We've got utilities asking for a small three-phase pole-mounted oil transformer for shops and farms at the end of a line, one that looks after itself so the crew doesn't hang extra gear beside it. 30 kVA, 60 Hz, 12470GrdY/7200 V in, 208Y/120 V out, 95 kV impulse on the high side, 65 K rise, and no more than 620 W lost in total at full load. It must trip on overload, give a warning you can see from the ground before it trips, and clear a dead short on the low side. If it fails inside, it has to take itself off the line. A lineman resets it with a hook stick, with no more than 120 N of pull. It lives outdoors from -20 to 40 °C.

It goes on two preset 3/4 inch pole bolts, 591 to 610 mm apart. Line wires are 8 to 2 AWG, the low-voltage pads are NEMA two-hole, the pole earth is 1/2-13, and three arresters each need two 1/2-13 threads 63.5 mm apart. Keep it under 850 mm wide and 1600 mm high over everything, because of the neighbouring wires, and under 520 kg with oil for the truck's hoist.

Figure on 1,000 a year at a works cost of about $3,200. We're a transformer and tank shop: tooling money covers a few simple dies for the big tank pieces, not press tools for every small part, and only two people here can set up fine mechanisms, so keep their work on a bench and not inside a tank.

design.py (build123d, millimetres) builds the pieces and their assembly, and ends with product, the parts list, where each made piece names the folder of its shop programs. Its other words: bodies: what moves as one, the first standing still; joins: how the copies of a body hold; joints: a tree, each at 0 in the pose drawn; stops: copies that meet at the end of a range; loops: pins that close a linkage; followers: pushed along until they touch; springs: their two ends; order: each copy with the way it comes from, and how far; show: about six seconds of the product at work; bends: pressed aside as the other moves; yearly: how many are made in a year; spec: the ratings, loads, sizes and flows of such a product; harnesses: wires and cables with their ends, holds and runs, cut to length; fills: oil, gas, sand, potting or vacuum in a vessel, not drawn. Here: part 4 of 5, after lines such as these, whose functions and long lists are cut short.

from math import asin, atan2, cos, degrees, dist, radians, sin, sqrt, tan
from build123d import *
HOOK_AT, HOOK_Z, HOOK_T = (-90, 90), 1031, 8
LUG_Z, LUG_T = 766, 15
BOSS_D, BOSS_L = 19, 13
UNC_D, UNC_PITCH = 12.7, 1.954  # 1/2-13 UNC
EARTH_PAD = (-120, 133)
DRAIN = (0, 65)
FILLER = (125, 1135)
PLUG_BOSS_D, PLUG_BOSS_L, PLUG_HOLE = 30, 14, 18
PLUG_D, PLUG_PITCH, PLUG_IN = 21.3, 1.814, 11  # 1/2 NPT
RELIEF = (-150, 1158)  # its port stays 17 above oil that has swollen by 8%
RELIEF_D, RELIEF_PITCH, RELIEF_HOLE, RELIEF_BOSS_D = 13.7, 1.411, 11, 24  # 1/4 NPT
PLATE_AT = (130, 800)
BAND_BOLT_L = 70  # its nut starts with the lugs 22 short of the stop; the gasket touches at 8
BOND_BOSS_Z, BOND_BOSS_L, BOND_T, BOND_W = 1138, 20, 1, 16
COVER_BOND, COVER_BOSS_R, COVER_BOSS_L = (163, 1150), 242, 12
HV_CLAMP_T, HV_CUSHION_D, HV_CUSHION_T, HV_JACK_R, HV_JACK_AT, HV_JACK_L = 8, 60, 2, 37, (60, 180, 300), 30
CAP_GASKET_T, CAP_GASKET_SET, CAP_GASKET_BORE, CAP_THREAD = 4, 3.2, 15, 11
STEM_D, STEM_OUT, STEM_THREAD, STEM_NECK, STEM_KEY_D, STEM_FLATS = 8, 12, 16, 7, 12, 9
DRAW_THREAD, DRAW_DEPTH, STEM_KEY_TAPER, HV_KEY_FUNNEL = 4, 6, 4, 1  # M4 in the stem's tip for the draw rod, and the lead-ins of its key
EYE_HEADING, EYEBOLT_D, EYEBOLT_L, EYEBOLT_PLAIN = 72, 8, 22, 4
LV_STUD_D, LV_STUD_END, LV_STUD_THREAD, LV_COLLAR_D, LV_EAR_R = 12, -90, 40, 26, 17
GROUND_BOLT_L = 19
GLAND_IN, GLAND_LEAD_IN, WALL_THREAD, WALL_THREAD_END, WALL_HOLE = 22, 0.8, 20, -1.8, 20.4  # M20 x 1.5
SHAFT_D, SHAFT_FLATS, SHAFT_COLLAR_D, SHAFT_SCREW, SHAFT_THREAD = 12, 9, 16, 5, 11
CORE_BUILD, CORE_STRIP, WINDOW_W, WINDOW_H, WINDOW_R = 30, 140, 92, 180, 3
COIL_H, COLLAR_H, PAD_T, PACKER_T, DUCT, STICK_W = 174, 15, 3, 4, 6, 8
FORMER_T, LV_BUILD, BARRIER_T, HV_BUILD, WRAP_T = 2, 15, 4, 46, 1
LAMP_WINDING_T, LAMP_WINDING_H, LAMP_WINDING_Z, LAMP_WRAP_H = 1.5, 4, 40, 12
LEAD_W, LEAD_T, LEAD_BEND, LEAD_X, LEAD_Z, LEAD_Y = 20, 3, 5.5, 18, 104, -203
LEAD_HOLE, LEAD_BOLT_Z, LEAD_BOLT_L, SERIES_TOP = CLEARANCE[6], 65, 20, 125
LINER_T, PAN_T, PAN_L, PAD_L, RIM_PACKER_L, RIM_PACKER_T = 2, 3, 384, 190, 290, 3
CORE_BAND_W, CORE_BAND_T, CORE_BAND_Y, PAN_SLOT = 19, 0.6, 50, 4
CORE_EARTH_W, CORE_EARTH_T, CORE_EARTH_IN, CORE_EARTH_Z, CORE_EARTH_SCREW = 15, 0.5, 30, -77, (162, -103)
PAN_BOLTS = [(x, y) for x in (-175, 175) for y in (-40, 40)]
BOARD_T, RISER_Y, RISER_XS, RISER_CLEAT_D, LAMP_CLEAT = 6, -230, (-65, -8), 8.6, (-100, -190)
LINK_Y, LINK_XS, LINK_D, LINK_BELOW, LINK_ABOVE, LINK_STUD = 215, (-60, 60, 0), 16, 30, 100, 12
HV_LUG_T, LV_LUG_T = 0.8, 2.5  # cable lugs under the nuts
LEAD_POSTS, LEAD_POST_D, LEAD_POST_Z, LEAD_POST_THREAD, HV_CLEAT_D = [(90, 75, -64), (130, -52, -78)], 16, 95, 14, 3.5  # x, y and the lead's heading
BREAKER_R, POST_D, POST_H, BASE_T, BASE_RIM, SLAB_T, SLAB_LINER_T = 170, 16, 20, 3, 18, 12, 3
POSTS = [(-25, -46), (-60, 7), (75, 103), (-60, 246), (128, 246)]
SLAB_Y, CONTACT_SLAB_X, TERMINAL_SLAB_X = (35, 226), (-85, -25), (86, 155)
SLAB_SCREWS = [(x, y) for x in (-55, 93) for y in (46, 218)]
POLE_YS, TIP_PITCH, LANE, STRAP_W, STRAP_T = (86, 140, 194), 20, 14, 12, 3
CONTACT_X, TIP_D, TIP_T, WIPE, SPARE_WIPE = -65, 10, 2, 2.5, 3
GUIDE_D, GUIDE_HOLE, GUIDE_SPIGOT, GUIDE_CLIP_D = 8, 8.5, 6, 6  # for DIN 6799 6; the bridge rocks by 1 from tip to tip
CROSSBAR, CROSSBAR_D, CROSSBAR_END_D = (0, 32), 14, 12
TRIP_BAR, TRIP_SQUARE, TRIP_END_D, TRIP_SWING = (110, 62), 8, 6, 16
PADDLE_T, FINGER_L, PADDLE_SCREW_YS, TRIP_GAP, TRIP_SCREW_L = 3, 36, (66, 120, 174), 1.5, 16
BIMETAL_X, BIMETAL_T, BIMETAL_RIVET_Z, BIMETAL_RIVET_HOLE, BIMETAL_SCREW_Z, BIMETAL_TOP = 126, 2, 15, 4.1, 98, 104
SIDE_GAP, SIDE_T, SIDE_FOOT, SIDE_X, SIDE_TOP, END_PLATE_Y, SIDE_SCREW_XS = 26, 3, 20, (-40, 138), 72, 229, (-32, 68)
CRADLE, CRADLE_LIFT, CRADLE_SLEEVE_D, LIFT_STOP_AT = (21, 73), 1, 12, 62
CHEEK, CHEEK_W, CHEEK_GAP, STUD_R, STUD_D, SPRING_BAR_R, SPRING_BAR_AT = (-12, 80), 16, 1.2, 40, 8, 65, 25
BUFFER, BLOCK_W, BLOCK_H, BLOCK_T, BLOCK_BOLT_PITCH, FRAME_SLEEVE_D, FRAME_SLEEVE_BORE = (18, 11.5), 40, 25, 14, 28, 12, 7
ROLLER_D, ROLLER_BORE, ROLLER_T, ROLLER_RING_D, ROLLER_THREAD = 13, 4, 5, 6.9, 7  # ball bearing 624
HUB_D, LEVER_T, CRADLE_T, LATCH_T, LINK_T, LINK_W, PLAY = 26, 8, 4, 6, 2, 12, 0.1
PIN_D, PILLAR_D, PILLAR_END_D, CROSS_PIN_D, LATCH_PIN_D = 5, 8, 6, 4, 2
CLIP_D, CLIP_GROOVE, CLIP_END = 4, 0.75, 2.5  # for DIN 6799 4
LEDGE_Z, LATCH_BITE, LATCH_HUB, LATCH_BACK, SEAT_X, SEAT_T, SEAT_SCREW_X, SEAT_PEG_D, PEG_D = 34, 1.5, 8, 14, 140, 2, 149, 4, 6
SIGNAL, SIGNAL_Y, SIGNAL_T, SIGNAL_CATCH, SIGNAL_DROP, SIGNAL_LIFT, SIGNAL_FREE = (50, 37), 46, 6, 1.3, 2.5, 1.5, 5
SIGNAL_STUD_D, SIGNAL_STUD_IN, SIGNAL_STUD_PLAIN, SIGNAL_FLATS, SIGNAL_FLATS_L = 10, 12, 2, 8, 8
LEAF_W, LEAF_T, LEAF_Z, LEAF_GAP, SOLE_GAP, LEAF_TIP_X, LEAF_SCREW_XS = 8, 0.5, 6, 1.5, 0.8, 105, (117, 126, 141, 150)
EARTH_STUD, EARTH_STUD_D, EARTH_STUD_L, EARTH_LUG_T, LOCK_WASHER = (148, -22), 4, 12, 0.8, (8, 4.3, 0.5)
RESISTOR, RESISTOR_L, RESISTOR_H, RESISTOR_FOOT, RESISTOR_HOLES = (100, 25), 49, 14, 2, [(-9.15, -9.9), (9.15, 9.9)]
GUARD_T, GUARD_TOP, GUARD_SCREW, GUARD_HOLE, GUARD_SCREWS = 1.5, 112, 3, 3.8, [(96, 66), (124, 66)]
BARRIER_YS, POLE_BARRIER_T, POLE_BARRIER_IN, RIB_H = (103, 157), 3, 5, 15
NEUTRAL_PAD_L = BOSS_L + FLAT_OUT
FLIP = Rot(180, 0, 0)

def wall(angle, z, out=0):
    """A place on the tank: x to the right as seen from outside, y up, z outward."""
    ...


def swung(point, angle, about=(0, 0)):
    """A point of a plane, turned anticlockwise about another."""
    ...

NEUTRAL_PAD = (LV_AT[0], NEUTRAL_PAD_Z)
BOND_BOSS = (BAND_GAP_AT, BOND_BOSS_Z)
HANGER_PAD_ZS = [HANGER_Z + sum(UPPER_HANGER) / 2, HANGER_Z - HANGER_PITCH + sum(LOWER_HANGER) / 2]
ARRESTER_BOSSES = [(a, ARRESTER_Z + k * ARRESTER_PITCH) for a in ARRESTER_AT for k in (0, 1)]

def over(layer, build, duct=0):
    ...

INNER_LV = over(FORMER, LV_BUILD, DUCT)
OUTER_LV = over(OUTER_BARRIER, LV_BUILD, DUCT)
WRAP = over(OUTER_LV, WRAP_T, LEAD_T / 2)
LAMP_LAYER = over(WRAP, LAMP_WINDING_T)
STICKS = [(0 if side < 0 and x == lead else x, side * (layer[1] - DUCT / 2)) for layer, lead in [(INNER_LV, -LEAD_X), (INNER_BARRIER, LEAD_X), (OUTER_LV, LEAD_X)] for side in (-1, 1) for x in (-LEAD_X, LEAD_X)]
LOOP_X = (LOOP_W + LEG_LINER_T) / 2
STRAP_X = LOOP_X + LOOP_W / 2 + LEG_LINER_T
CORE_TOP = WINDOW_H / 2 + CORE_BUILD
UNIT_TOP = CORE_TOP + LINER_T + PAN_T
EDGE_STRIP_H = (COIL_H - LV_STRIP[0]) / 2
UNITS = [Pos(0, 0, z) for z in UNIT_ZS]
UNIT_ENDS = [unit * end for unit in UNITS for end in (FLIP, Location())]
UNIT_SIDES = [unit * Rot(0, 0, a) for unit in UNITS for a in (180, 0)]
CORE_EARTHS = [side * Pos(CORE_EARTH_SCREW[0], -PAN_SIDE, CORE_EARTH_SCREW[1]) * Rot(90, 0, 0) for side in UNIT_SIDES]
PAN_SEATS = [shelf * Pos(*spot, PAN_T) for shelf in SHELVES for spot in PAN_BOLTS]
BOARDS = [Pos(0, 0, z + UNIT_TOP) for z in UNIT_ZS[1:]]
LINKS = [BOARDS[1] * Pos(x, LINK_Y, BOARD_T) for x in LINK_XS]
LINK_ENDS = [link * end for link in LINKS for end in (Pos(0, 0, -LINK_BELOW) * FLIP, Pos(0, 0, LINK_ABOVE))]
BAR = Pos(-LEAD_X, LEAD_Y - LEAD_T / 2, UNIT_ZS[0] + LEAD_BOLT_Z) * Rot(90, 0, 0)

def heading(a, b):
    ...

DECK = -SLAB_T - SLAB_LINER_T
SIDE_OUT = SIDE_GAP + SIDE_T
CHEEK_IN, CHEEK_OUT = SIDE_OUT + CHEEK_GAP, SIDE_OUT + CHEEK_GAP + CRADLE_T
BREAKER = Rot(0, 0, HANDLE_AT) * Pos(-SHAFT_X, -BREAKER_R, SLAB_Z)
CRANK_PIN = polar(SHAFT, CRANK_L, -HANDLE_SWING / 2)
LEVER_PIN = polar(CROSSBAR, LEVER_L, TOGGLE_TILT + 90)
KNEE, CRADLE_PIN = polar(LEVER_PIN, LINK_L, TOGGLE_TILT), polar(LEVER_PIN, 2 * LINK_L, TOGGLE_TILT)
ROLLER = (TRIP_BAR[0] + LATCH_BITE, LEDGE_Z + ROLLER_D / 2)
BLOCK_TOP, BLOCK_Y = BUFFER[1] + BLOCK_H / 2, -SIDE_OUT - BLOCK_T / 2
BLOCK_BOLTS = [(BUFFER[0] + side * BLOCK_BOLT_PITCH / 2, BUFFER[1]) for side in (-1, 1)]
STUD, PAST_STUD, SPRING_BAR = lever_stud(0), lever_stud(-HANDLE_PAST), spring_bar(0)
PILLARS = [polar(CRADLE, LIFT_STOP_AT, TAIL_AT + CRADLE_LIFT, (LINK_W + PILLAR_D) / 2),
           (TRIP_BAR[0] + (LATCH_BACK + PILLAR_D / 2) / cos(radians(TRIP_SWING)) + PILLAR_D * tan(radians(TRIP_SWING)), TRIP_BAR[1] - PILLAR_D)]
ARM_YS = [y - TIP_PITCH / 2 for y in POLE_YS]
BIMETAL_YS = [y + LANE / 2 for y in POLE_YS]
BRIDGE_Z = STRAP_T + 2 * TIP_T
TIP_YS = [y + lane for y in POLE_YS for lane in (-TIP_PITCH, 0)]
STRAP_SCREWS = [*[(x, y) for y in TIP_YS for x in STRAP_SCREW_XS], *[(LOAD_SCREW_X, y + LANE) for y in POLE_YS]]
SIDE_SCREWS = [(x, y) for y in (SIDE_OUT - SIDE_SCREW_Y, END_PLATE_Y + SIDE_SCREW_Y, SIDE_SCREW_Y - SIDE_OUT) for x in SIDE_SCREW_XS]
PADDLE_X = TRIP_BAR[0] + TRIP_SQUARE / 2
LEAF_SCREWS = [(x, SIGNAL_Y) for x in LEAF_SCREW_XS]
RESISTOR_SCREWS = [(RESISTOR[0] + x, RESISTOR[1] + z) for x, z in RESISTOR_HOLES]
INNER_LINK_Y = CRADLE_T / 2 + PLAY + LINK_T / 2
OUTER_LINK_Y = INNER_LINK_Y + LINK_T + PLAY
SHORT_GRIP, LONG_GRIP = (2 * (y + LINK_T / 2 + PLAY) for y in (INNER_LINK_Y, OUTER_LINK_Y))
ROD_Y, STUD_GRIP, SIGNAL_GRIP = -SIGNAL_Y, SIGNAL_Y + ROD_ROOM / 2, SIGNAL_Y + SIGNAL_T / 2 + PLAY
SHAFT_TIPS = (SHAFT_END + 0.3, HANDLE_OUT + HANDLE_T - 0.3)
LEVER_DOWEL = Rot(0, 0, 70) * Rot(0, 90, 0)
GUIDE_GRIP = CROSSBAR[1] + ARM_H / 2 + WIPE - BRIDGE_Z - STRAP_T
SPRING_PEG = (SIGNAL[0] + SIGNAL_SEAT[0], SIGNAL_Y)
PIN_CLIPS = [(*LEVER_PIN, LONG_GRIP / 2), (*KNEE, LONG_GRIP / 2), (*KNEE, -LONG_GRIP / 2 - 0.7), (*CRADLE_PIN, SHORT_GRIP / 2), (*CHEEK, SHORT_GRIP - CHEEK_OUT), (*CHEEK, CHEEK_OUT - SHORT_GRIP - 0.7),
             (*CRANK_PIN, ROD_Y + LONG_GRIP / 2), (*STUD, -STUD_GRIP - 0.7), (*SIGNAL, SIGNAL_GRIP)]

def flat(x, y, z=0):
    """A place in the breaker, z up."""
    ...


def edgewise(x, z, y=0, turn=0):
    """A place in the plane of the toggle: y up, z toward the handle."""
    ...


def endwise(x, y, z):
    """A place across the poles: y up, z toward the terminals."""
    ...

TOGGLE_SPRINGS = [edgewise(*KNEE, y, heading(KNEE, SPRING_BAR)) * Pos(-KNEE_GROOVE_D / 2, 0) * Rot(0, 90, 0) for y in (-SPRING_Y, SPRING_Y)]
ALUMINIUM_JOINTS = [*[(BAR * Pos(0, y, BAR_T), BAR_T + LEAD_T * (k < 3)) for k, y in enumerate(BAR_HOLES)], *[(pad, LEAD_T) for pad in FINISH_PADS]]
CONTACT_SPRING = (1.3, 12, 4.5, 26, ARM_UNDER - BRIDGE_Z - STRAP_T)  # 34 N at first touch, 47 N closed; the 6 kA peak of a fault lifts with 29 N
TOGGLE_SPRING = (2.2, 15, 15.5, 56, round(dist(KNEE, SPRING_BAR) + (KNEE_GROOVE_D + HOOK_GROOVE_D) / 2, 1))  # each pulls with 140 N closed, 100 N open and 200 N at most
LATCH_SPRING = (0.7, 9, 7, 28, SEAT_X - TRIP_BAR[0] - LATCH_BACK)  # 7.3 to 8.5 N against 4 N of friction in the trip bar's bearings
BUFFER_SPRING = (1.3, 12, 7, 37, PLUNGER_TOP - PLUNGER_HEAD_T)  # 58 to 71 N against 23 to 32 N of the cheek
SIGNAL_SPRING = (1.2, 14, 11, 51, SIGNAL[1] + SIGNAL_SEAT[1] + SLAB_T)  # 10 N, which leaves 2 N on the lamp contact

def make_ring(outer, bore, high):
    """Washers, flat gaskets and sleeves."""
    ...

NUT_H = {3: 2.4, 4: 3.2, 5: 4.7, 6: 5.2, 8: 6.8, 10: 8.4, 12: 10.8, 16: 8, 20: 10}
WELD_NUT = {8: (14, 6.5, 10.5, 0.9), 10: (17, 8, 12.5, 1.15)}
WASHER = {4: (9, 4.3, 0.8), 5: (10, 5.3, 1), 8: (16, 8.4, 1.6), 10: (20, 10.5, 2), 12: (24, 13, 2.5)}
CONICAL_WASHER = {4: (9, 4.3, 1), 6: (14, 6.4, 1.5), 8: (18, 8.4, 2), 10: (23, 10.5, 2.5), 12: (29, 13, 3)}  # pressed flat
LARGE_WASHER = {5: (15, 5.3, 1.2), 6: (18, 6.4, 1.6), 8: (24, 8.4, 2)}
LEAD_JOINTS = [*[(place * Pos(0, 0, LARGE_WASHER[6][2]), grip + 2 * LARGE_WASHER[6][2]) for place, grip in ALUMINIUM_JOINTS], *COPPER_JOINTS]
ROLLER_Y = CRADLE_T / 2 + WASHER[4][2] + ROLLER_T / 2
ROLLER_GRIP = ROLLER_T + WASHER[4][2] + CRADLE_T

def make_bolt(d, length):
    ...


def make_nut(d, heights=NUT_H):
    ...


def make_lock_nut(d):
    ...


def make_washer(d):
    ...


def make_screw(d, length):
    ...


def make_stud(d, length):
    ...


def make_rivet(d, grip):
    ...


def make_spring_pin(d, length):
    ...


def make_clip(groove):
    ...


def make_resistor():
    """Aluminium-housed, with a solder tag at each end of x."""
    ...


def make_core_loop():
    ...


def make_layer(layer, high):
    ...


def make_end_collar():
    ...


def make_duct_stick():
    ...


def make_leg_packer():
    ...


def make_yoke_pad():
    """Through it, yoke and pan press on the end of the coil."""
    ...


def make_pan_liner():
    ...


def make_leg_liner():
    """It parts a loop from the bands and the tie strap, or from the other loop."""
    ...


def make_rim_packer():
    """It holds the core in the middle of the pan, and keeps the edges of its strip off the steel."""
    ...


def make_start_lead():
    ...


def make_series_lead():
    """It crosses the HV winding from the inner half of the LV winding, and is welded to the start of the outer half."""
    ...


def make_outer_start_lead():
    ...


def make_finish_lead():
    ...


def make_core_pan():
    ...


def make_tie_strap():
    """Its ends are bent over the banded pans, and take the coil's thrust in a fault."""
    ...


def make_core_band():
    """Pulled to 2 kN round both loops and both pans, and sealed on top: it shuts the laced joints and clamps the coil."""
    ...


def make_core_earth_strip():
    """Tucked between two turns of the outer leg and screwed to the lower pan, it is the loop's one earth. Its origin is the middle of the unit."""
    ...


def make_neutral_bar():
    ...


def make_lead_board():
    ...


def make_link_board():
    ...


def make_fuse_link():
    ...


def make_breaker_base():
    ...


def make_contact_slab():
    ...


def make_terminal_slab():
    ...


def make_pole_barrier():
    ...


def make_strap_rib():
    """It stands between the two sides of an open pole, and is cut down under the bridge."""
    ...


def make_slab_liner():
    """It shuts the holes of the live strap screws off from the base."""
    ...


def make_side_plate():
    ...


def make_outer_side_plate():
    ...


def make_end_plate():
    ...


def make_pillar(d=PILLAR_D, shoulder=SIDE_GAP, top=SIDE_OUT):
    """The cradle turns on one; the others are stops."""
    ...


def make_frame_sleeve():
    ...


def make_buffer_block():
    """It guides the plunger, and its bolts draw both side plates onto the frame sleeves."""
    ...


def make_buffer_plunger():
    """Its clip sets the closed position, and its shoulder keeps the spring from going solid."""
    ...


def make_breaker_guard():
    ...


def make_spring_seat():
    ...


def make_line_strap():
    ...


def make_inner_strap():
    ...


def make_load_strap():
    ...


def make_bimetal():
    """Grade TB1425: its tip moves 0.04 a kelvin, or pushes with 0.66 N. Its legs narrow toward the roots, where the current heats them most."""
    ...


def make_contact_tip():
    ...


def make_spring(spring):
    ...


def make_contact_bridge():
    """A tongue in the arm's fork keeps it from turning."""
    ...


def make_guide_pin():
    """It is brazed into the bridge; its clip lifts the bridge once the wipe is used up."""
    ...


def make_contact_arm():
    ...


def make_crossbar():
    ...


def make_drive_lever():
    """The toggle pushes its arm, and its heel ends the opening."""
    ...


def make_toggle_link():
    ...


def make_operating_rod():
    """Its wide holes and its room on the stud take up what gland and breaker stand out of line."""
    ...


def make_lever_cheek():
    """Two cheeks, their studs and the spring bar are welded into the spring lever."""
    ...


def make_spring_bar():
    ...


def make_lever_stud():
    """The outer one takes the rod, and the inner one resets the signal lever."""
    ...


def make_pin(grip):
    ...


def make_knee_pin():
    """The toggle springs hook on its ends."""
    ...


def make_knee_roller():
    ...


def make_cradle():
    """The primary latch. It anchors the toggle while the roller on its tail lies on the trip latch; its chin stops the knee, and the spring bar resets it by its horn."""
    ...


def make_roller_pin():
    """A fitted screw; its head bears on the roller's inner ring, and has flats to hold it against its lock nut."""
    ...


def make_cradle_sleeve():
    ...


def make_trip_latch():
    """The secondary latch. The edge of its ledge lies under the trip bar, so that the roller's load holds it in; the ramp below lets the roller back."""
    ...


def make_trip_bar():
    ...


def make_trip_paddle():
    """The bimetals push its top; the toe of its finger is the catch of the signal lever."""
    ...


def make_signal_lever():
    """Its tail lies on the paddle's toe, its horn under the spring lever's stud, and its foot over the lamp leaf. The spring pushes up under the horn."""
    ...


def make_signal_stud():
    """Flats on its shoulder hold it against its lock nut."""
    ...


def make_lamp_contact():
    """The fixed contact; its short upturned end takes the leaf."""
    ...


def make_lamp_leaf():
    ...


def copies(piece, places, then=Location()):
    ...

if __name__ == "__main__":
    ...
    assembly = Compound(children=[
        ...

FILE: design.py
        *copies(make_layer(INNER_LV, EDGE_STRIP_H), UNIT_ENDS, Pos(0, 0, (COIL_H - EDGE_STRIP_H) / 2)),  # Inner edge strip
        *copies(make_layer(OUTER_LV, EDGE_STRIP_H), UNIT_ENDS, Pos(0, 0, (COIL_H - EDGE_STRIP_H) / 2)),  # Outer edge strip
        *copies(make_layer(WRAP, COIL_H), UNITS, Pos(0, -LEAD_T / 2)),  # Coil wrap
        UNITS[2] * Pos(0, -LEAD_T / 2, LAMP_WINDING_Z) * make_layer(LAMP_LAYER, LAMP_WINDING_H),  # Lamp winding-1
        UNITS[2] * Pos(0, -LEAD_T / 2, LAMP_WINDING_Z) * make_layer(over(LAMP_LAYER, WRAP_T), LAMP_WRAP_H),  # Lamp wrap-1
        *copies(make_end_collar(), [unit * Pos(0, 0, side * (COIL_H - COLLAR_H) / 2) for unit in UNITS for side in (-1, 1)]),  # End collar
        *copies(make_duct_stick(), [unit * Pos(*spot, -COIL_H / 2) for unit in UNITS for spot in STICKS]),  # Duct stick
        *copies(make_leg_packer(), [unit * Pos(0, side * (CORE_STRIP + PACKER_T) / 2, -COIL_H / 2) for unit in UNITS for side in (-1, 1)]),  # Leg packer
        *copies(make_yoke_pad(), [end * Pos(side * LOOP_X, 0, COIL_H / 2) for end in UNIT_ENDS for side in (-1, 1)]),  # Yoke pad
        *copies(make_start_lead(), UNITS, Pos(-LEAD_X, 0)),  # Start lead
        *copies(make_series_lead(), UNITS, Pos(LEAD_X, 0)),  # Series lead
        *copies(make_outer_start_lead(), UNITS, Pos(LEAD_X, 0)),  # Outer start lead
        *copies(make_finish_lead(), UNITS, Pos(LEAD_X, 0)),  # Finish lead
        *copies(make_core_loop(), UNIT_SIDES, Pos(LOOP_X, 0) * Rot(90, 0, 0)),  # Core loop
        *copies(make_leg_liner(), [unit * Pos(2 * k * LOOP_X, 0, -CORE_TOP) for unit in UNITS for k in (-1, 0, 1)]),  # Leg liner
        *copies(make_pan_liner(), [end * Pos(side * LOOP_X, 0, CORE_TOP) for end in UNIT_ENDS for side in (-1, 1)]),  # Pan liner
        *copies(make_rim_packer(), [end * Pos(0, side * (CORE_STRIP + RIM_PACKER_T) / 2, WINDOW_H / 2) for end in UNIT_ENDS for side in (-1, 1)]),  # Rim packer
        *copies(make_core_pan(), UNIT_ENDS, Pos(0, 0, UNIT_TOP)),  # Core pan
        *copies(make_tie_strap(), UNIT_SIDES, Pos(STRAP_X, 0)),  # Tie strap
        *copies(make_core_band(), [side * Pos(0, CORE_BAND_Y) for side in UNIT_SIDES]),  # Core band
        *copies(make_core_earth_strip(), UNIT_SIDES),  # Core earth strip
        *copies(make_washer(5), CORE_EARTHS, Pos(0, 0, CORE_EARTH_T)),  # Core earth washer
        *copies(make_screw(5, 12), CORE_EARTHS, Pos(0, 0, CORE_EARTH_T + WASHER[5][2])),  # Core earth screw
        *copies(make_lock_nut(5), CORE_EARTHS, Pos(0, 0, -PAN_T) * FLIP),  # Core earth nut
        *copies(make_ring(*CONICAL_WASHER[8]), PAN_SEATS),  # Pan washer
        *copies(make_bolt(8, 16), PAN_SEATS, Pos(0, 0, CONICAL_WASHER[8][2])),  # Pan bolt
        BOARDS[0] * make_lead_board(),  # Lead board-1
        BOARDS[1] * make_link_board(),  # Link board-1
        *copies(make_ring(*LARGE_WASHER[8]), [board * Pos(*spot, BOARD_T) for board in BOARDS for spot in PAN_BOLTS]),  # Board washer
        *copies(make_bolt(8, 25), [board * Pos(*spot, BOARD_T + LARGE_WASHER[8][2]) for board in BOARDS for spot in PAN_BOLTS]),  # Board bolt
        *copies(make_lock_nut(8), [board * Pos(*spot, -PAN_T) * FLIP for board in BOARDS for spot in PAN_BOLTS]),  # Board nut
        *copies(make_fuse_link(), LINKS),  # Fuse link
        *copies(make_nut(LINK_D), LINKS, Pos(0, 0, -BOARD_T) * FLIP),  # Link locknut
        *copies(make_ring(*CONICAL_WASHER[6]), LINK_ENDS, Pos(0, 0, HV_LUG_T)),  # Link washer
        *copies(make_nut(6), LINK_ENDS, Pos(0, 0, HV_LUG_T + CONICAL_WASHER[6][2])),  # Link nut
        BAR * make_neutral_bar(),  # Neutral bar-1
        *copies(make_ring(*LARGE_WASHER[6]), [face for place, grip in ALUMINIUM_JOINTS for face in (place, place * Pos(0, 0, -grip) * FLIP)]),  # Spreader washer
        *copies(make_bolt(6, LEAD_BOLT_L), [place * Pos(0, 0, CONICAL_WASHER[6][2]) for place, grip in LEAD_JOINTS]),  # Lead bolt
        *copies(make_ring(*CONICAL_WASHER[6]), [place for place, grip in LEAD_JOINTS]),  # Lead washer
        *copies(make_ring(*CONICAL_WASHER[6]), [place * Pos(0, 0, -grip) * FLIP for place, grip in LEAD_JOINTS]),  # Nut washer
        *copies(make_nut(6), [place * Pos(0, 0, -grip - CONICAL_WASHER[6][2]) * FLIP for place, grip in LEAD_JOINTS]),  # Lead nut
        flat(0, 0, DECK) * make_breaker_base(),  # Breaker base-1
        flat(0, 0, DECK) * make_slab_liner(),  # Slab liner-1
        *copies(make_ring(*CONICAL_WASHER[8]), [flat(*spot, DECK) for spot in POSTS]),  # Base washer
        *copies(make_bolt(8, 16), [flat(*spot, DECK + CONICAL_WASHER[8][2]) for spot in POSTS]),  # Base bolt

        BREAKER * make_contact_slab(),  # Contact slab-1
        BREAKER * make_terminal_slab(),  # Terminal slab-1
        *copies(make_screw(5, 30), [flat(*spot) for spot in SLAB_SCREWS]),  # Slab screw
        *copies(make_screw(5, 16), [*[flat(*spot, DECK + SIDE_T) for spot in SIDE_SCREWS], flat(SEAT_SCREW_X, ROLLER_Y, DECK + SEAT_T)]),  # Foot screw
        *copies(make_lock_nut(5), [flat(*spot, DECK - BASE_T) * FLIP for spot in [*SLAB_SCREWS, *SIDE_SCREWS, (SEAT_SCREW_X, ROLLER_Y)]]),  # Base nut
        *copies(make_pole_barrier(), [flat(sum(CONTACT_SLAB_X) / 2, y, -POLE_BARRIER_IN) for y in BARRIER_YS]),  # Pole barrier
        *copies(make_strap_rib(), [edgewise(0, 0, y) for y in ARM_YS]),  # Strap rib
        *copies(make_line_strap(), [flat(0, y - TIP_PITCH) for y in POLE_YS]),  # Line strap
        *copies(make_inner_strap(), [flat(0, y) for y in POLE_YS]),  # Inner strap
        *copies(make_load_strap(), [flat(0, y + LANE) for y in POLE_YS]),  # Load strap
        *copies(make_ring(*CONICAL_WASHER[4]), [flat(*spot, STRAP_T) for spot in STRAP_SCREWS]),  # Strap washer
        *copies(make_screw(4, 12), [flat(*spot, STRAP_T + CONICAL_WASHER[4][2]) for spot in STRAP_SCREWS]),  # Strap screw
        *copies(make_contact_tip(), [flat(CONTACT_X, y, STRAP_T) for y in TIP_YS]),  # Fixed tip
        *copies(make_contact_tip(), [flat(CONTACT_X, y, BRIDGE_Z) * FLIP for y in TIP_YS]),  # Moving tip
        *copies(make_bimetal(), [endwise(BIMETAL_X, y, 0) for y in BIMETAL_YS]),  # Bimetal
        *copies(make_rivet(4, STRAP_T + BIMETAL_T), [endwise(BIMETAL_X + BIMETAL_T + x, y + lane, BIMETAL_RIVET_Z) for y in POLE_YS for x, lane in [(0, 0), (STRAP_T, LANE)]]),  # Bimetal rivet
        *copies(make_screw(3, TRIP_SCREW_L), [endwise(PADDLE_X + PADDLE_T + TRIP_GAP + TRIP_SCREW_L, y, BIMETAL_SCREW_Z) for y in BIMETAL_YS]),  # Calibrating screw
        *copies(make_nut(3), [endwise(BIMETAL_X + x, y, BIMETAL_SCREW_Z) for y in BIMETAL_YS for x in (BIMETAL_T, -NUT_H[3])]),  # Calibrating nut
        *copies(make_contact_bridge(), [flat(CONTACT_X, y, BRIDGE_Z) for y in ARM_YS]),  # Contact bridge
        *copies(make_guide_pin(), [flat(CONTACT_X, y, BRIDGE_Z + STRAP_T) for y in ARM_YS]),  # Guide pin
        *copies(make_clip(GUIDE_CLIP_D), [flat(CONTACT_X, y, BRIDGE_Z + STRAP_T + GUIDE_GRIP) for y in ARM_YS], Rot(0, 0, 90)),  # Guide clip
        *copies(make_spring(CONTACT_SPRING), [flat(CONTACT_X, y, BRIDGE_Z + STRAP_T) for y in ARM_YS]),  # Contact spring
        *copies(make_contact_arm(), [edgewise(*CROSSBAR, y) for y in ARM_YS]),  # Contact arm
        edgewise(*CROSSBAR) * make_crossbar(),  # Crossbar-1
        edgewise(*CROSSBAR) * make_drive_lever(),  # Drive lever-1
        *copies(make_spring_pin(CROSS_PIN_D, HUB_D), [*[flat(CROSSBAR[0], y, CROSSBAR[1]) for y in ARM_YS], edgewise(*CROSSBAR) * LEVER_DOWEL], Pos(0, 0, -HUB_D / 2)),  # Cross pin
        flat(0, SIDE_OUT) * make_side_plate(),  # Side plate-1
        flat(0, -SIDE_OUT) * make_outer_side_plate(),  # Outer side plate-1
        flat(0, END_PLATE_Y) * make_end_plate(),  # End plate-1
        *copies(make_pillar(), [edgewise(*spot) for spot in PILLARS]),  # Pillar
        edgewise(*CRADLE) * make_pillar(),  # Pivot pillar-1
        *copies(make_frame_sleeve(), [edgewise(*spot, SIDE_GAP) for spot in BLOCK_BOLTS]),  # Frame sleeve
        edgewise(*BUFFER, BLOCK_Y) * make_buffer_block(),  # Buffer block-1
        *copies(make_bolt(6, 80), [edgewise(*spot, -SIDE_OUT - BLOCK_T) for spot in BLOCK_BOLTS]),  # Block bolt
        *copies(make_lock_nut(6), [edgewise(*spot, SIDE_OUT) for spot in BLOCK_BOLTS], FLIP),  # Block nut
        flat(BUFFER[0], BLOCK_Y, BLOCK_TOP) * make_buffer_plunger(),  # Buffer plunger-1
        flat(BUFFER[0], BLOCK_Y, BLOCK_TOP) * make_spring(BUFFER_SPRING),  # Buffer spring-1
        flat(BUFFER[0], BLOCK_Y, BLOCK_TOP - BLOCK_H) * FLIP * make_clip(CLIP_D),  # Plunger clip-1
        edgewise(*CRADLE) * make_cradle(),  # Cradle-1
        *copies(make_cradle_sleeve(), [edgewise(*CRADLE, SIDE_GAP), edgewise(*CRADLE, -SIDE_GAP) * FLIP]),  # Cradle sleeve
        edgewise(*ROLLER, ROLLER_Y + ROLLER_T / 2) * make_ring(ROLLER_D, ROLLER_RING_D + PLAY, ROLLER_T),  # Latch roller-1
        edgewise(*ROLLER, ROLLER_Y + ROLLER_T / 2) * make_ring(ROLLER_RING_D, ROLLER_BORE, ROLLER_T),  # Roller inner ring-1
        edgewise(*ROLLER, ROLLER_Y + ROLLER_T / 2) * FLIP * make_roller_pin(),  # Roller pin-1
        edgewise(*ROLLER, CRADLE_T / 2) * FLIP * make_washer(4),  # Roller washer-1
        edgewise(*ROLLER, -CRADLE_T / 2) * make_lock_nut(4),  # Roller nut-1
        *copies(make_toggle_link(), [edgewise(*KNEE, side * y, heading(KNEE, end)) for y, end in [(OUTER_LINK_Y, LEVER_PIN), (INNER_LINK_Y, CRADLE_PIN)] for side in (1, -1)]),  # Toggle link
        edgewise(*KNEE) * make_knee_pin(),  # Knee pin-1
        edgewise(*KNEE, CRADLE_T / 2) * make_knee_roller(),  # Knee roller-1
        *copies(make_lever_cheek(), [edgewise(*CHEEK, side * (CHEEK_IN + CRADLE_T / 2)) for side in (-1, 1)]),  # Lever cheek
        *copies(make_lever_stud(), [edgewise(*STUD, -CHEEK_OUT), edgewise(*STUD, CHEEK_OUT) * FLIP]),  # Lever stud
        edgewise(*SPRING_BAR) * make_spring_bar(),  # Spring bar-1
        *copies(make_spring(TOGGLE_SPRING), TOGGLE_SPRINGS),  # Toggle spring
        edgewise(*STUD, ROD_Y, heading(STUD, CRANK_PIN)) * make_operating_rod(),  # Operating rod-1
        *copies(make_pin(LONG_GRIP), [edgewise(*LEVER_PIN), edgewise(*CRANK_PIN, ROD_Y)]),  # Long pin
        *copies(make_pin(SHORT_GRIP), [edgewise(*CRADLE_PIN), edgewise(*CHEEK, SHORT_GRIP / 2 - CHEEK_OUT), edgewise(*CHEEK, CHEEK_OUT - SHORT_GRIP / 2) * FLIP]),  # Short pin
        *copies(make_clip(CLIP_D), [edgewise(*spot) for spot in PIN_CLIPS], Rot(0, 0, -90) * FLIP),  # Pin clip
        flat(*SPRING_PEG, -SLAB_T) * make_rivet(PEG_D, SLAB_LINER_T + BASE_T),  # Spring peg-1
        edgewise(*TRIP_BAR) * make_trip_bar(),  # Trip bar-1
        edgewise(*TRIP_BAR, ROLLER_Y) * make_trip_latch(),  # Trip latch-1
        flat(TRIP_BAR[0], ROLLER_Y, TRIP_BAR[1] - LATCH_HUB) * make_spring_pin(LATCH_PIN_D, 2 * LATCH_HUB),  # Latch pin-1
        endwise(PADDLE_X, 0, TRIP_BAR[1]) * make_trip_paddle(),  # Trip paddle-1
        *copies(make_ring(*CONICAL_WASHER[4]), [endwise(PADDLE_X + PADDLE_T, y, TRIP_BAR[1]) for y in PADDLE_SCREW_YS]),  # Paddle washer
        *copies(make_screw(4, 12), [endwise(PADDLE_X + PADDLE_T + CONICAL_WASHER[4][2], y, TRIP_BAR[1]) for y in PADDLE_SCREW_YS]),  # Paddle screw
        flat(SEAT_X, ROLLER_Y) * make_spring_seat(),  # Spring seat-1
        endwise(SEAT_X + SEAT_T, ROLLER_Y, LEDGE_Z) * make_rivet(SEAT_PEG_D, SEAT_T),  # Seat peg-1
        endwise(TRIP_BAR[0] + LATCH_BACK, ROLLER_Y, LEDGE_Z) * make_spring(LATCH_SPRING),  # Latch spring-1
        edgewise(*SIGNAL, SIGNAL_Y) * make_signal_lever(),  # Signal lever-1
        edgewise(*SIGNAL, SIDE_OUT) * FLIP * make_signal_stud(),  # Signal stud-1
        edgewise(*SIGNAL, SIDE_GAP) * make_lock_nut(6),  # Signal nut-1
        flat(*SPRING_PEG, -SLAB_T) * make_spring(SIGNAL_SPRING),  # Signal spring-1
        flat(0, SIGNAL_Y) * make_lamp_contact(),  # Lamp contact-1
        flat(0, SIGNAL_Y) * make_lamp_leaf(),  # Lamp leaf-1
        *copies(make_screw(3, 8), [flat(*spot, LEAF_T) for spot in LEAF_SCREWS]),  # Leaf screw
        flat(*EARTH_STUD, DECK - BASE_T) * make_stud(EARTH_STUD_D, EARTH_STUD_L),  # Earth stud-1
        flat(*EARTH_STUD, DECK + EARTH_LUG_T) * make_ring(*LOCK_WASHER),  # Earth lock washer-1
        flat(*EARTH_STUD, DECK + EARTH_LUG_T + LOCK_WASHER[2]) * make_nut(EARTH_STUD_D),  # Earth nut-1
        edgewise(*RESISTOR, -SIDE_OUT) * make_resistor(),  # Lamp resistor-1
        *copies(make_screw(GUARD_SCREW, 6), [edgewise(*spot, -SIDE_OUT - RESISTOR_FOOT) for spot in RESISTOR_SCREWS]),  # Resistor screw
        BREAKER * make_breaker_guard(),  # Breaker guard-1
        *copies(make_screw(GUARD_SCREW, 6), [edgewise(*spot, y) * way for y, way in [(-SIDE_OUT - GUARD_T, Location()), (END_PLATE_Y + SIDE_T + GUARD_T, FLIP)] for spot in GUARD_SCREWS]),  # Guard screw
    ])


# ---- The product
def named(name, *numbers):
    return [f"{name}-{n}" for n in numbers]


def every(name, count, first=1):
    return named(name, *range(first, first + count))


def at(place, x=0, y=0, z=0):
    return [round(v, 4) for v in (place * Pos(x, y, z)).position]


def way(place, x=0, y=0, z=1):
    return [round(v, 6) for v in ((place * Pos(x, y, z)).position - place.position).normalized()]


def thread(d, pitch, start, end, male=False):
    return {"male": male, "d": d, "pitch": pitch, "from": list(start), "to": list(end)}


def axial(d, pitch, start, end, male=False):
    return thread(d, pitch, (0, 0, start), (0, 0, end), male)


def made(material, finish, *names):
    return {name: {"folder": name.lower().replace(" ", "_"), "material": material, "finish": finish} for name in names}


def bought(what, *names, **more):
    return {name: {"bought": what, **more} for name in names}


GREY, GLAZE, TIN, PAPER, BOARD, LAMINATE = "#9fa2a9 paint", "#b4b2ae plastic", "tin", "#9a5f35 plastic", "#7d5a3c plastic", "#a3362c plastic"
PIECES = {
    **made("steel DC01", GREY, "Plate bracket"),
    **made("structural steel S355", GREY, "Bottom", "Cover", "Cover band", "Band foot", "Upper hanger", "Lower hanger"),
    **made("mild steel S235", GREY, "Shell", "Lifting hook", "Hook pad", "Side lug", "Hanger pad", "Band lug", "Anchor bracket", "Floor pin"),
    **made("stainless steel 304", GREY, "Arrester boss", "Ground pad", "Neutral pad", "Bond boss", "Cover boss"),  # their faces and threads stay bare in the weather
    **made("mild steel S235", "steel", "Upright", "Cross channel", "Foot bar", "Foot eye", "Post", "Rack eye", "Core pan", "Buffer block", "Frame sleeve", "Lever cheek", "Lever stud", "Spring bar"),
    **made("structural steel S355", "steel", "Top plate"),
    **made("steel DC01", "steel", "Tie strap"),
    **made("structural steel S355", "zinc steel", "HV clamp", "Breaker base", "Drive lever"),
    **made("mild steel S235", "zinc steel", "Side plate", "Outer side plate", "End plate", "Spring seat", "Breaker guard", "Toggle link", "Operating rod"),
    **made("steel C45", "zinc steel", "Crank"),
    **made("structural steel S355", "#4a4226 paint", "Handle"),
    **made("steel C45", "blackened steel", "Cradle", "Trip latch"),
    **made("free-cutting steel 11SMnPb30", "steel", "Pillar", "Pivot pillar", "Cradle sleeve", "Signal stud", "Knee roller", "Roller pin", "Long pin", "Short pin", "Buffer plunger"),
    **made("steel C45", "steel", "Crossbar", "Trip bar", "Guide pin"),
    **made("alloy steel 42CrMo4", "steel", "Knee pin"),
    **made("stainless steel 17-4PH", "stainless steel", "Handle shaft"),
    **made("stainless steel 303", "stainless steel", "Band stop"),
    **made("aluminium 5052-H32", "aluminium", "Nameplate"),
    **made("rubber NBR", "black rubber", "Cover gasket", "HV gasket", "Cap gasket", "LV gasket", "Mouth seal"),
    **made("aramid paper", "#2b2d2c plastic", "Rim cushion", "Mouth stop"),  # nitrile-bound aramid fibre jointing, which bears weather and oil
    **made("porcelain", GLAZE, "HV porcelain", "LV porcelain", "LV cone"),
    **made("brass CC754S", TIN, "HV cap", "LV terminal"),
    **made("bronze CuAl10", TIN, "Eyebolt"),
    **made("brass C360", "brass", "HV stem"),
    **made("brass C360", "#4a4226 paint", "Gland"),
    **made("copper ETP", "copper", "Neutral strap"),
    **made("copper CuCr1Zr", "copper", "Contact bridge", "Line strap", "Inner strap", "Load strap"),
    **made("copper ETP", TIN, "Bonding strap", "Cover strap", "Core earth strip"),
    **made("grain-oriented electrical steel", "#55585c plastic", "Core loop"),
    **made("aluminium winding", "aluminium", "Inner LV winding", "Outer LV winding"),
    **made("aluminium winding", "#b5532a plastic", "HV winding"),
    **made("copper winding", "copper", "Lamp winding"),
    **made("insulation winding", PAPER, "Former", "Inner barrier", "Outer barrier", "Coil wrap", "Lamp wrap", "Inner edge strip", "Outer edge strip"),
    **made("pressboard", BOARD, "Leg packer", "Yoke pad", "Pan liner", "Rim packer", "Pole barrier", "Strap rib", "Duct stick", "Gasket stop", "Clamp cushion", "Stem cushion", "LV cushion", "Cone cushion", "Leg liner"),
    **made("laminated pressboard", BOARD, "End collar", "Lead board", "Link board"),
    **made("aluminium 1350", "aluminium", "Series lead", "Outer start lead"),
    **made("aluminium 1350", TIN, "Start lead", "Finish lead", "Neutral bar"),
    **made("GPO-3 laminate", LAMINATE, "Contact slab", "Terminal slab", "Slab liner", "Contact arm", "Trip paddle", "Signal lever", "Lead post"),
    **made("silver contact AgSnO2", "silver", "Fixed tip", "Moving tip"),
    **made("bimetal strip steel", "stainless steel", "Bimetal"),
    **made("phosphor bronze", "silver", "Lamp leaf", "Lamp contact"),
    **made("spring steel", "spring steel", "Contact spring", "Toggle spring", "Latch spring", "Buffer spring", "Signal spring"),
    **bought("weld-on tank spud 1/2 NPT, 30 x 14", "Plug boss", material="steel", finish=GREY, grams=45, threads=[axial(PLUG_D, PLUG_PITCH, PLUG_BOSS_L, 0)]),
    **bought("weld-on tank spud 1/4 NPT, 24 x 14", "Relief boss", material="steel", finish=GREY, grams=37, threads=[axial(RELIEF_D, RELIEF_PITCH, PLUG_BOSS_L, 0)]),
    **bought("square-head pipe plug 1/2 NPT", "Drain plug", "Filler plug", material="brass", finish="brass", grams=60, threads=[axial(PLUG_D, PLUG_PITCH, 4, -PLUG_IN, True)]),
    **bought("pressure relief valve 0.7 bar 1/4 NPT with pull ring", "Relief valve", material="brass", finish="brass", grams=70, threads=[axial(RELIEF_D, RELIEF_PITCH, 3, -10, True)]),
    **bought("oil-tight signal lamp 6 V 1 W, red lens, brass body M20 x 1.5 with seal groove", "Signal lamp", material="brass", finish="#5c0c18 plastic", grams=50, threads=[axial(WALL_THREAD, 1.5, WALL_THREAD_END, -17, True)]),
    **bought("under-oil expulsion fuse link 8.3 kV 10 A, M6 studs", "Fuse link", material="vulcanised fibre", finish="#c9a86a plastic", grams=70,
             threads=[axial(LINK_D, 2, 0, 8 - LINK_BELOW, True), axial(6, 1, -LINK_BELOW, -LINK_BELOW - LINK_STUD, True), axial(6, 1, LINK_ABOVE, LINK_ABOVE + LINK_STUD, True)]),
    **bought("hexagon bolt 1/2-13 UNC x 3/4", "Ground bolt", material="brass", finish="brass", grams=41, threads=[axial(UNC_D, UNC_PITCH, 0, -GROUND_BOLT_L, True)]),
    **bought("weld nut DIN929 M8", "Rack nut", material="steel", finish="steel", grams=5, threads=[axial(8, 1.25, -WELD_NUT[8][3], WELD_NUT[8][1])]),
    **bought("weld nut DIN929 M10", "Anchor nut", material="steel", finish="steel", grams=9, threads=[axial(10, 1.5, -WELD_NUT[10][3], WELD_NUT[10][1])]),
    **bought("conical spring washer DIN6796 4", "Strap washer", "Paddle washer", material="spring steel", finish="blackened steel", grams=0.4),
    **bought("conical spring washer DIN6796 6", "Lead washer", "Nut washer", "Lead post washer", "Link washer", material="spring steel", finish="blackened steel", grams=1.4),
    **bought("conical spring washer DIN6796 8", "Pan washer", "Base washer", material="spring steel", finish="blackened steel", grams=3.1),
    **bought("conical spring washer DIN6796 10", "Anchor washer", material="spring steel", finish="blackened steel", grams=6.5),
    **bought("conical spring washer DIN6796 12", "Stud lead washer", material="spring steel", finish="blackened steel", grams=12),
    **bought("toothed lock washer DIN6798 A4.3", "Earth lock washer", material="spring steel", finish="zinc steel", grams=0.1),
    **bought("toothed lock washer DIN6798 J21", "Wall lock washer", material="spring steel", finish="zinc steel", grams=4),
    **bought("conical spring washer for 1/2 inch, 25 x 13.2 x 2", "Neutral spring washer", material="stainless spring steel 301", finish="stainless steel", grams=5.5),
    **bought("spring lock washer DIN128 A8", "Eyebolt washer", "Bond washer", material="stainless steel", finish="stainless steel", grams=1.4),
    **bought("disc spring washer DIN2093 A25", "Stud spring washer", material="spring steel", finish="blackened steel", grams=4.4),
    **bought("steel strapping band 19 x 0.6 to EN 13246, with crimp seal", "Core band", material="steel", finish="blackened steel", grams=110, flexible=True),
    **bought("wirewound resistor 4.7 ohm 25 W, aluminium-housed", "Lamp resistor", material="aluminium", finish="brass", grams=13),
    **bought("compression cable lug DIN46235 12-35", "Stud lug", material="copper", finish=TIN, grams=30),
    **bought("large washer DIN9021 5.3", "Shaft washer", material="stainless steel", finish="blackened steel", grams=1.4),
    **bought("large washer DIN9021 6.4", "Spreader washer", material="steel", finish="zinc steel", grams=2.8),
    **bought("large washer DIN9021 8.4", "Board washer", material="steel", finish="zinc steel", grams=6),
    **bought("BEARING 624", "Latch roller", "Roller inner ring"),
    **bought("spring pin ISO8752 4x26", "Cross pin", material="spring steel", finish="blackened steel", grams=1.6),
    **bought("spring pin ISO8752 2x16", "Latch pin", material="spring steel", finish="blackened steel", grams=0.3),
    **bought("ISO4017 M12x30", "Spade bolt", material="brass", finish="brass"),
    **bought("ISO4032 M12", "Spade nut", "Stud nut", "Stud lead nut", material="brass", finish="brass"),
    **bought("ISO7089 M12", "Spade washer", "Ground washer", "Stud washer", material="brass", finish="brass"),
    **bought("ISO4032 M8", "Band nut", material="brass", finish="brass"),
    **bought("ISO4035 M8", "Stem nut", material="brass", finish="brass"),
    **bought("ISO7089 M8", "Stem washer", material="brass", finish="brass"),
    **bought("ISO4032 M8", "Eyebolt nut", material="stainless steel", finish="stainless steel"),
    **bought(f"ISO4017 M8x{BAND_BOLT_L}", "Band bolt", material="stainless steel", finish="stainless steel"),
    **bought("ISO4017 M8x12", "Bond bolt", material="stainless steel", finish="stainless steel"),
    **bought("ISO7045 M5x10", "Shaft screw", material="stainless steel", finish="blackened steel"),
    **bought("ISO4035 M16", "Link locknut", material="PA6-GF30", finish="black plastic"),
    **bought("RIVET 4x5", "Bimetal rivet", material="copper", finish="copper"),
    **bought("RIVET 3x3", "Plate rivet", material="aluminium", finish="aluminium"),
    **bought("ORING 9x1.8", "Shaft seal", material="rubber NBR"),
    **bought("ORING 28x3.55", "Gland gasket", material="rubber NBR"),
    **bought("ORING 22x2", "Lamp gasket", material="rubber NBR"),
    **bought("ISO4035 M20x1.5", "Gland nut", "Lamp nut"),
    **bought("ISO4017 M8x16", "Pan bolt", "Base bolt"),
    **bought("ISO4017 M6x20", "Lead bolt", "Lead post bolt"),
    **bought("ISO7040 M6", "Block nut", "Signal nut"),
    **bought("ISO7040 M5", "Base nut", "Core earth nut"),
    **bought("ISO7045 M3x6", "Guard screw", "Resistor screw"),
    **bought("ISO4032 M6", "Lead nut", "Link nut", "Jack nut"),
    **bought("ISO7045 M4x12", "Strap screw", "Paddle screw"),
    **{name: {"bought": what} for name, what in {
        "Anchor bolt": "ISO4017 M10x30", "Board bolt": "ISO4017 M8x25", "Board nut": "ISO7040 M8", "Jack screw": "ISO4017 M6x30",
        "Slab screw": "ISO7045 M5x30", "Foot screw": "ISO7045 M5x16", "Core earth screw": "ISO7045 M5x12", "Core earth washer": "ISO7089 M5", "Leaf screw": "ISO7045 M3x8", "Calibrating screw": "ISO7045 M3x16",
        "Calibrating nut": "ISO4032 M3", "Pin clip": "DIN6799 4", "Guide clip": "DIN6799 6", "Shaft clip": "DIN6799 9",
        "Spring peg": "RIVET 6x6", "Seat peg": "RIVET 4x2", "Plunger clip": "DIN6799 4", "Block bolt": "ISO4017 M6x80", "Anchor shim": "ISO7089 M10",
        "Earth stud": "STUD M4x12", "Earth nut": "ISO4032 M4", "Roller washer": "ISO7089 M4", "Roller nut": "ISO10511 M4"}.items()},
}
for name, same in {"Ground pad": "Arrester boss", "Pivot pillar": "Pillar", "Moving tip": "Fixed tip"}.items():
    PIECES[name]["folder"] = PIECES[same]["folder"]
for name, threads in {
    "Arrester boss": [axial(UNC_D, UNC_PITCH, BOSS_L, 0)], "Ground pad": [axial(UNC_D, UNC_PITCH, BOSS_L, 0)],
    "Neutral pad": [axial(UNC_D, UNC_PITCH, NEUTRAL_PAD_L, 0)], "Cover boss": [axial(8, 1.25, COVER_BOSS_L, 0)],
    "Bond boss": [axial(8, 1.25, BOND_BOSS_L, 0)], "Post": [axial(8, 1.25, POST_H, 0)],
    "HV cap": [axial(STEM_D, 1.25, 0, CAP_THREAD)], "Eyebolt": [axial(EYEBOLT_D, 1.25, EYEBOLT_L, EYEBOLT_PLAIN, True)],
    "HV stem": [axial(STEM_D, 1.25, STEM_OUT, STEM_OUT - STEM_THREAD, True), axial(DRAW_THREAD, 0.7, STEM_OUT, STEM_OUT - DRAW_DEPTH)], "Lead post": [axial(6, 1, 0, LEAD_POST_THREAD)],
    "HV clamp": [thread(6, 1, (*swung((HV_JACK_R, 0), a), 0), (*swung((HV_JACK_R, 0), a), HV_CLAMP_T)) for a in HV_JACK_AT],
    "LV terminal": [axial(LV_STUD_D, 1.75, LV_STUD_END, LV_STUD_END + LV_STUD_THREAD, True)], "Gland": [axial(WALL_THREAD, 1.5, -GLAND_IN, WALL_THREAD_END, True)],
    "Handle shaft": [axial(SHAFT_SCREW, 0.8, tip, tip + side * SHAFT_THREAD) for tip, side in zip(SHAFT_TIPS, (1, -1))],
    "Contact slab": [thread(4, 0.7, (x, y, 0), (x, y, -SLAB_T)) for x, y in STRAP_SCREWS if x < 0],
    "Terminal slab": [*[thread(4, 0.7, (x, y, 0), (x, y, -SLAB_T)) for x, y in STRAP_SCREWS if x > 0], *[thread(3, 0.5, (x, y, 0), (x, y, -SLAB_T)) for x, y in LEAF_SCREWS]],
    "End plate": [thread(GUARD_SCREW, 0.5, (x, SIDE_T, z), (x, 0, z)) for x, z in GUARD_SCREWS],
    "Outer side plate": [thread(GUARD_SCREW, 0.5, (x, 0, z), (x, SIDE_T, z)) for x, z in [*GUARD_SCREWS, *RESISTOR_SCREWS]],
    "Signal stud": [axial(PILLAR_END_D, 1, -SIGNAL_STUD_IN, -SIGNAL_STUD_PLAIN, True)], "Roller pin": [axial(4, 0.7, 1 - ROLLER_GRIP - ROLLER_THREAD, 1 - ROLLER_GRIP, True)],
    "Trip bar": [thread(4, 0.7, (TRIP_SQUARE / 2, 0, -y), (-TRIP_SQUARE / 2, 0, -y)) for y in PADDLE_SCREW_YS],
}.items():
    PIECES[name]["threads"] = threads
PIECES["Tie strap"]["set"] = True
PIECES["Lamp leaf"]["flexible"] = True

PHASES = (1, 2, 3)
ON_SHELL = {"Lifting hook": [(a, HOOK_Z) for a in HOOK_AT], "Side lug": [(a, LUG_Z) for a in HOOK_AT], "Arrester boss": ARRESTER_BOSSES, "Ground pad": [EARTH_PAD], "Neutral pad": [NEUTRAL_PAD],
            "Plug boss": [DRAIN, FILLER], "Relief boss": [RELIEF], "Bond boss": [BOND_BOSS, COVER_BOND], "Hanger pad": [(180, z) for z in HANGER_PAD_ZS], "Plate bracket": [PLATE_AT]}
WELDED_ON = {f"{name}-{k}": wall(*place) for name, places in ON_SHELL.items() for k, place in enumerate(places, 1)}


def join(how, first, others):
    return [[other, first, how] for other in others]


def pan_lining(k):
    return [*every("Pan liner", 2, 2 * k - 1), *every("Rim packer", 2, 2 * k - 1)]


def unit_joins(n):
    """Glue is epoxy, in the coil that of the layer paper; the leads are TIG-welded to the ends of the strip, and the two in series to each other."""
    sticks, pair, pads = every("Duct stick", 12, 12 * n - 11), (2 * n - 1, 2 * n), every("Yoke pad", 4, 4 * n - 3)
    return [*join("glue", f"Former-{n}", [*sticks[:4], *named("Leg packer", *pair)]), *join("glue", f"Inner LV winding-{n}", sticks[:8]), *join("glue", f"Inner barrier-{n}", sticks[4:8]),
            *join("glue", f"HV winding-{n}", [f"Inner barrier-{n}", f"Outer barrier-{n}", *named("End collar", *pair)]), *join("glue", f"Outer barrier-{n}", sticks[8:]),
            *join("glue", f"Outer LV winding-{n}", [*sticks[8:], f"Coil wrap-{n}"]),
            *join("glue", f"End collar-{pair[0]}", pads[:2]), *join("glue", f"End collar-{pair[1]}", pads[2:]),
            *join("weld", f"Inner LV winding-{n}", [f"Start lead-{n}", f"Series lead-{n}"]), *join("weld", f"Outer LV winding-{n}", [f"Outer start lead-{n}", f"Finish lead-{n}"]),
            *[j for half in ("Inner", "Outer") for j in join("glue", f"{half} LV winding-{n}", named(f"{half} edge strip", *pair))],
            [f"Series lead-{n}", f"Outer start lead-{n}", "weld"], *[j for k in pair for j in join("glue", f"Core pan-{k}", pan_lining(k))],
            *join("glue", f"Core loop-{pair[0]}", every("Leg liner", 2, 3 * n - 2)), [f"Leg liner-{3 * n}", f"Core loop-{pair[1]}", "glue"],
            *[[f"Core band-{j}", f"Core pan-{k}", "tie"] for j in pair for k in pair],
            *[[f"Tie strap-{j}", f"Core pan-{k}", "stake"] for j in pair for k in pair]]  # the straps' ends are bent over, not upset


# Steel is joined by gas-shielded welds, the stainless bosses with 309L wire, nuts by projection welds.
# Not listed: thread locker on shaft, guard, resistor and leaf screws; sealant on the pipe threads; contact grease in the outdoor earth joints
JOINS = [
    *join("weld", "Shell-1", ["Bottom-1", *WELDED_ON, *every("Hook pad", 2), *every("Anchor bracket", 3)]), *[[f"Anchor nut-{n}", f"Anchor bracket-{n}", "weld"] for n in PHASES],
    *join("weld", "Cover band-1", [*every("Band lug", 2), *every("Band foot", 4)]), *[j for k in (1, 2) for j in join("weld", f"Band lug-{k}", every("Band foot", 2, 2 * k - 1))],
    *join("weld", "Bottom-1", every("Floor pin", 2)), *[[f"Foot eye-{k}", f"Foot bar-{k}", "weld"] for k in (1, 2)], *[[f"Rim cushion-{n}", f"LV porcelain-{n}", "glue"] for n in range(1, 5)],
    ["Cover boss-1", "Cover-1", "weld"], ["Upper hanger-1", "Hanger pad-1", "weld"], ["Lower hanger-1", "Hanger pad-2", "weld"],
    *[[f"Cross channel-{k + 1}", f"Upright-{2 * (k % 2) + j}", "weld"] for k in range(6) for j in (1, 2)], *[[f"Rack nut-{k + 1}", f"Cross channel-{k // 2 + 1}", "weld"] for k in range(12)],
    *[[f"Foot bar-{k % 2 + 1}", f"Upright-{k + 1}", "weld"] for k in range(4)], *join("weld", "Top plate-1", [*every("Upright", 4), *every("Post", len(POSTS)), *every("Rack eye", 2)]),
    *[j for n in PHASES for j in unit_joins(n)], *join("glue", "Lamp winding-1", ["Coil wrap-3", "Lamp wrap-1"]), *[[f"Clamp cushion-{n}", f"HV clamp-{n}", "glue"] for n in PHASES],
    *join("glue", "Contact slab-1", [*every("Pole barrier", 2), *every("Strap rib", 3)]), *join("glue", "Terminal slab-1", every("Strap rib", 3)),
    *[j for n in PHASES for j in join("solder", f"Bimetal-{n}", [f"Inner strap-{n}", f"Load strap-{n}"])],
    *[j for n in PHASES for j in [[f"Fixed tip-{2 * n - 1}", f"Line strap-{n}", "solder"], [f"Fixed tip-{2 * n}", f"Inner strap-{n}", "solder"],
                                  *join("solder", f"Contact bridge-{n}", [f"Guide pin-{n}", *named("Moving tip", 2 * n - 1, 2 * n)]), [f"Cross pin-{n}", f"Contact arm-{n}", "press"]]],
    *join("press", "Crossbar-1", every("Cross pin", 4)), ["Cross pin-4", "Drive lever-1", "press"], ["Latch pin-1", "Trip bar-1", "press"], ["Latch pin-1", "Trip latch-1", "press"],
    *[j for k in (1, 2) for j in join("weld", f"Lever cheek-{k}", ["Spring bar-1", f"Lever stud-{k}"])], ["Earth stud-1", "Breaker base-1", "press"],
]

UP, DOWN, FRONT, BACK, LEFT, RIGHT = [0, 0, 1], [0, 0, -1], [0, -1, 0], [0, 1, 0], [-1, 0, 0], [1, 0, 0]
OUTWARD, INWARD, AHEAD, ASTERN = way(BREAKER, 0, -1, 0), way(BREAKER, 0, 1, 0), way(BREAKER, 1, 0, 0), way(BREAKER, -1, 0, 0)


def put(names, source=None, travel=30, **more):
    return {"put": [names] if isinstance(names, str) else names, **({"from": source, "travel": travel} if source else {}), **more}


def group(name, steps, source, travel, **more):
    return [{"group": name, "steps": steps}, put("@" + name, source, travel, **more)]

def lead_joint(n):
    (place, grip), spread, thick = LEAD_JOINTS[n - 1], n <= len(ALUMINIUM_JOINTS), CONICAL_WASHER[6][2]
    aside = [-300, 0, 0] if n <= 3 else [0, -100, 0] if 5 <= n <= 10 else [0, 0, 300]
    behind = [*[(f"Spreader washer-{2 * n}", 0)] * spread, (f"Nut washer-{n}", thick), (f"Lead nut-{n}", 2 * thick)]
    return [*[put(name, way(place), LEAD_BOLT_L + 2) for name in [*[f"Spreader washer-{2 * n - 1}"] * spread, f"Lead washer-{n}", f"Lead bolt-{n}"]],
            *[put(name, path=[[(LEAD_BOLT_L + 0.5 - grip - off) * v for v in way(place, z=-1)], aside]) for name, off in behind]]
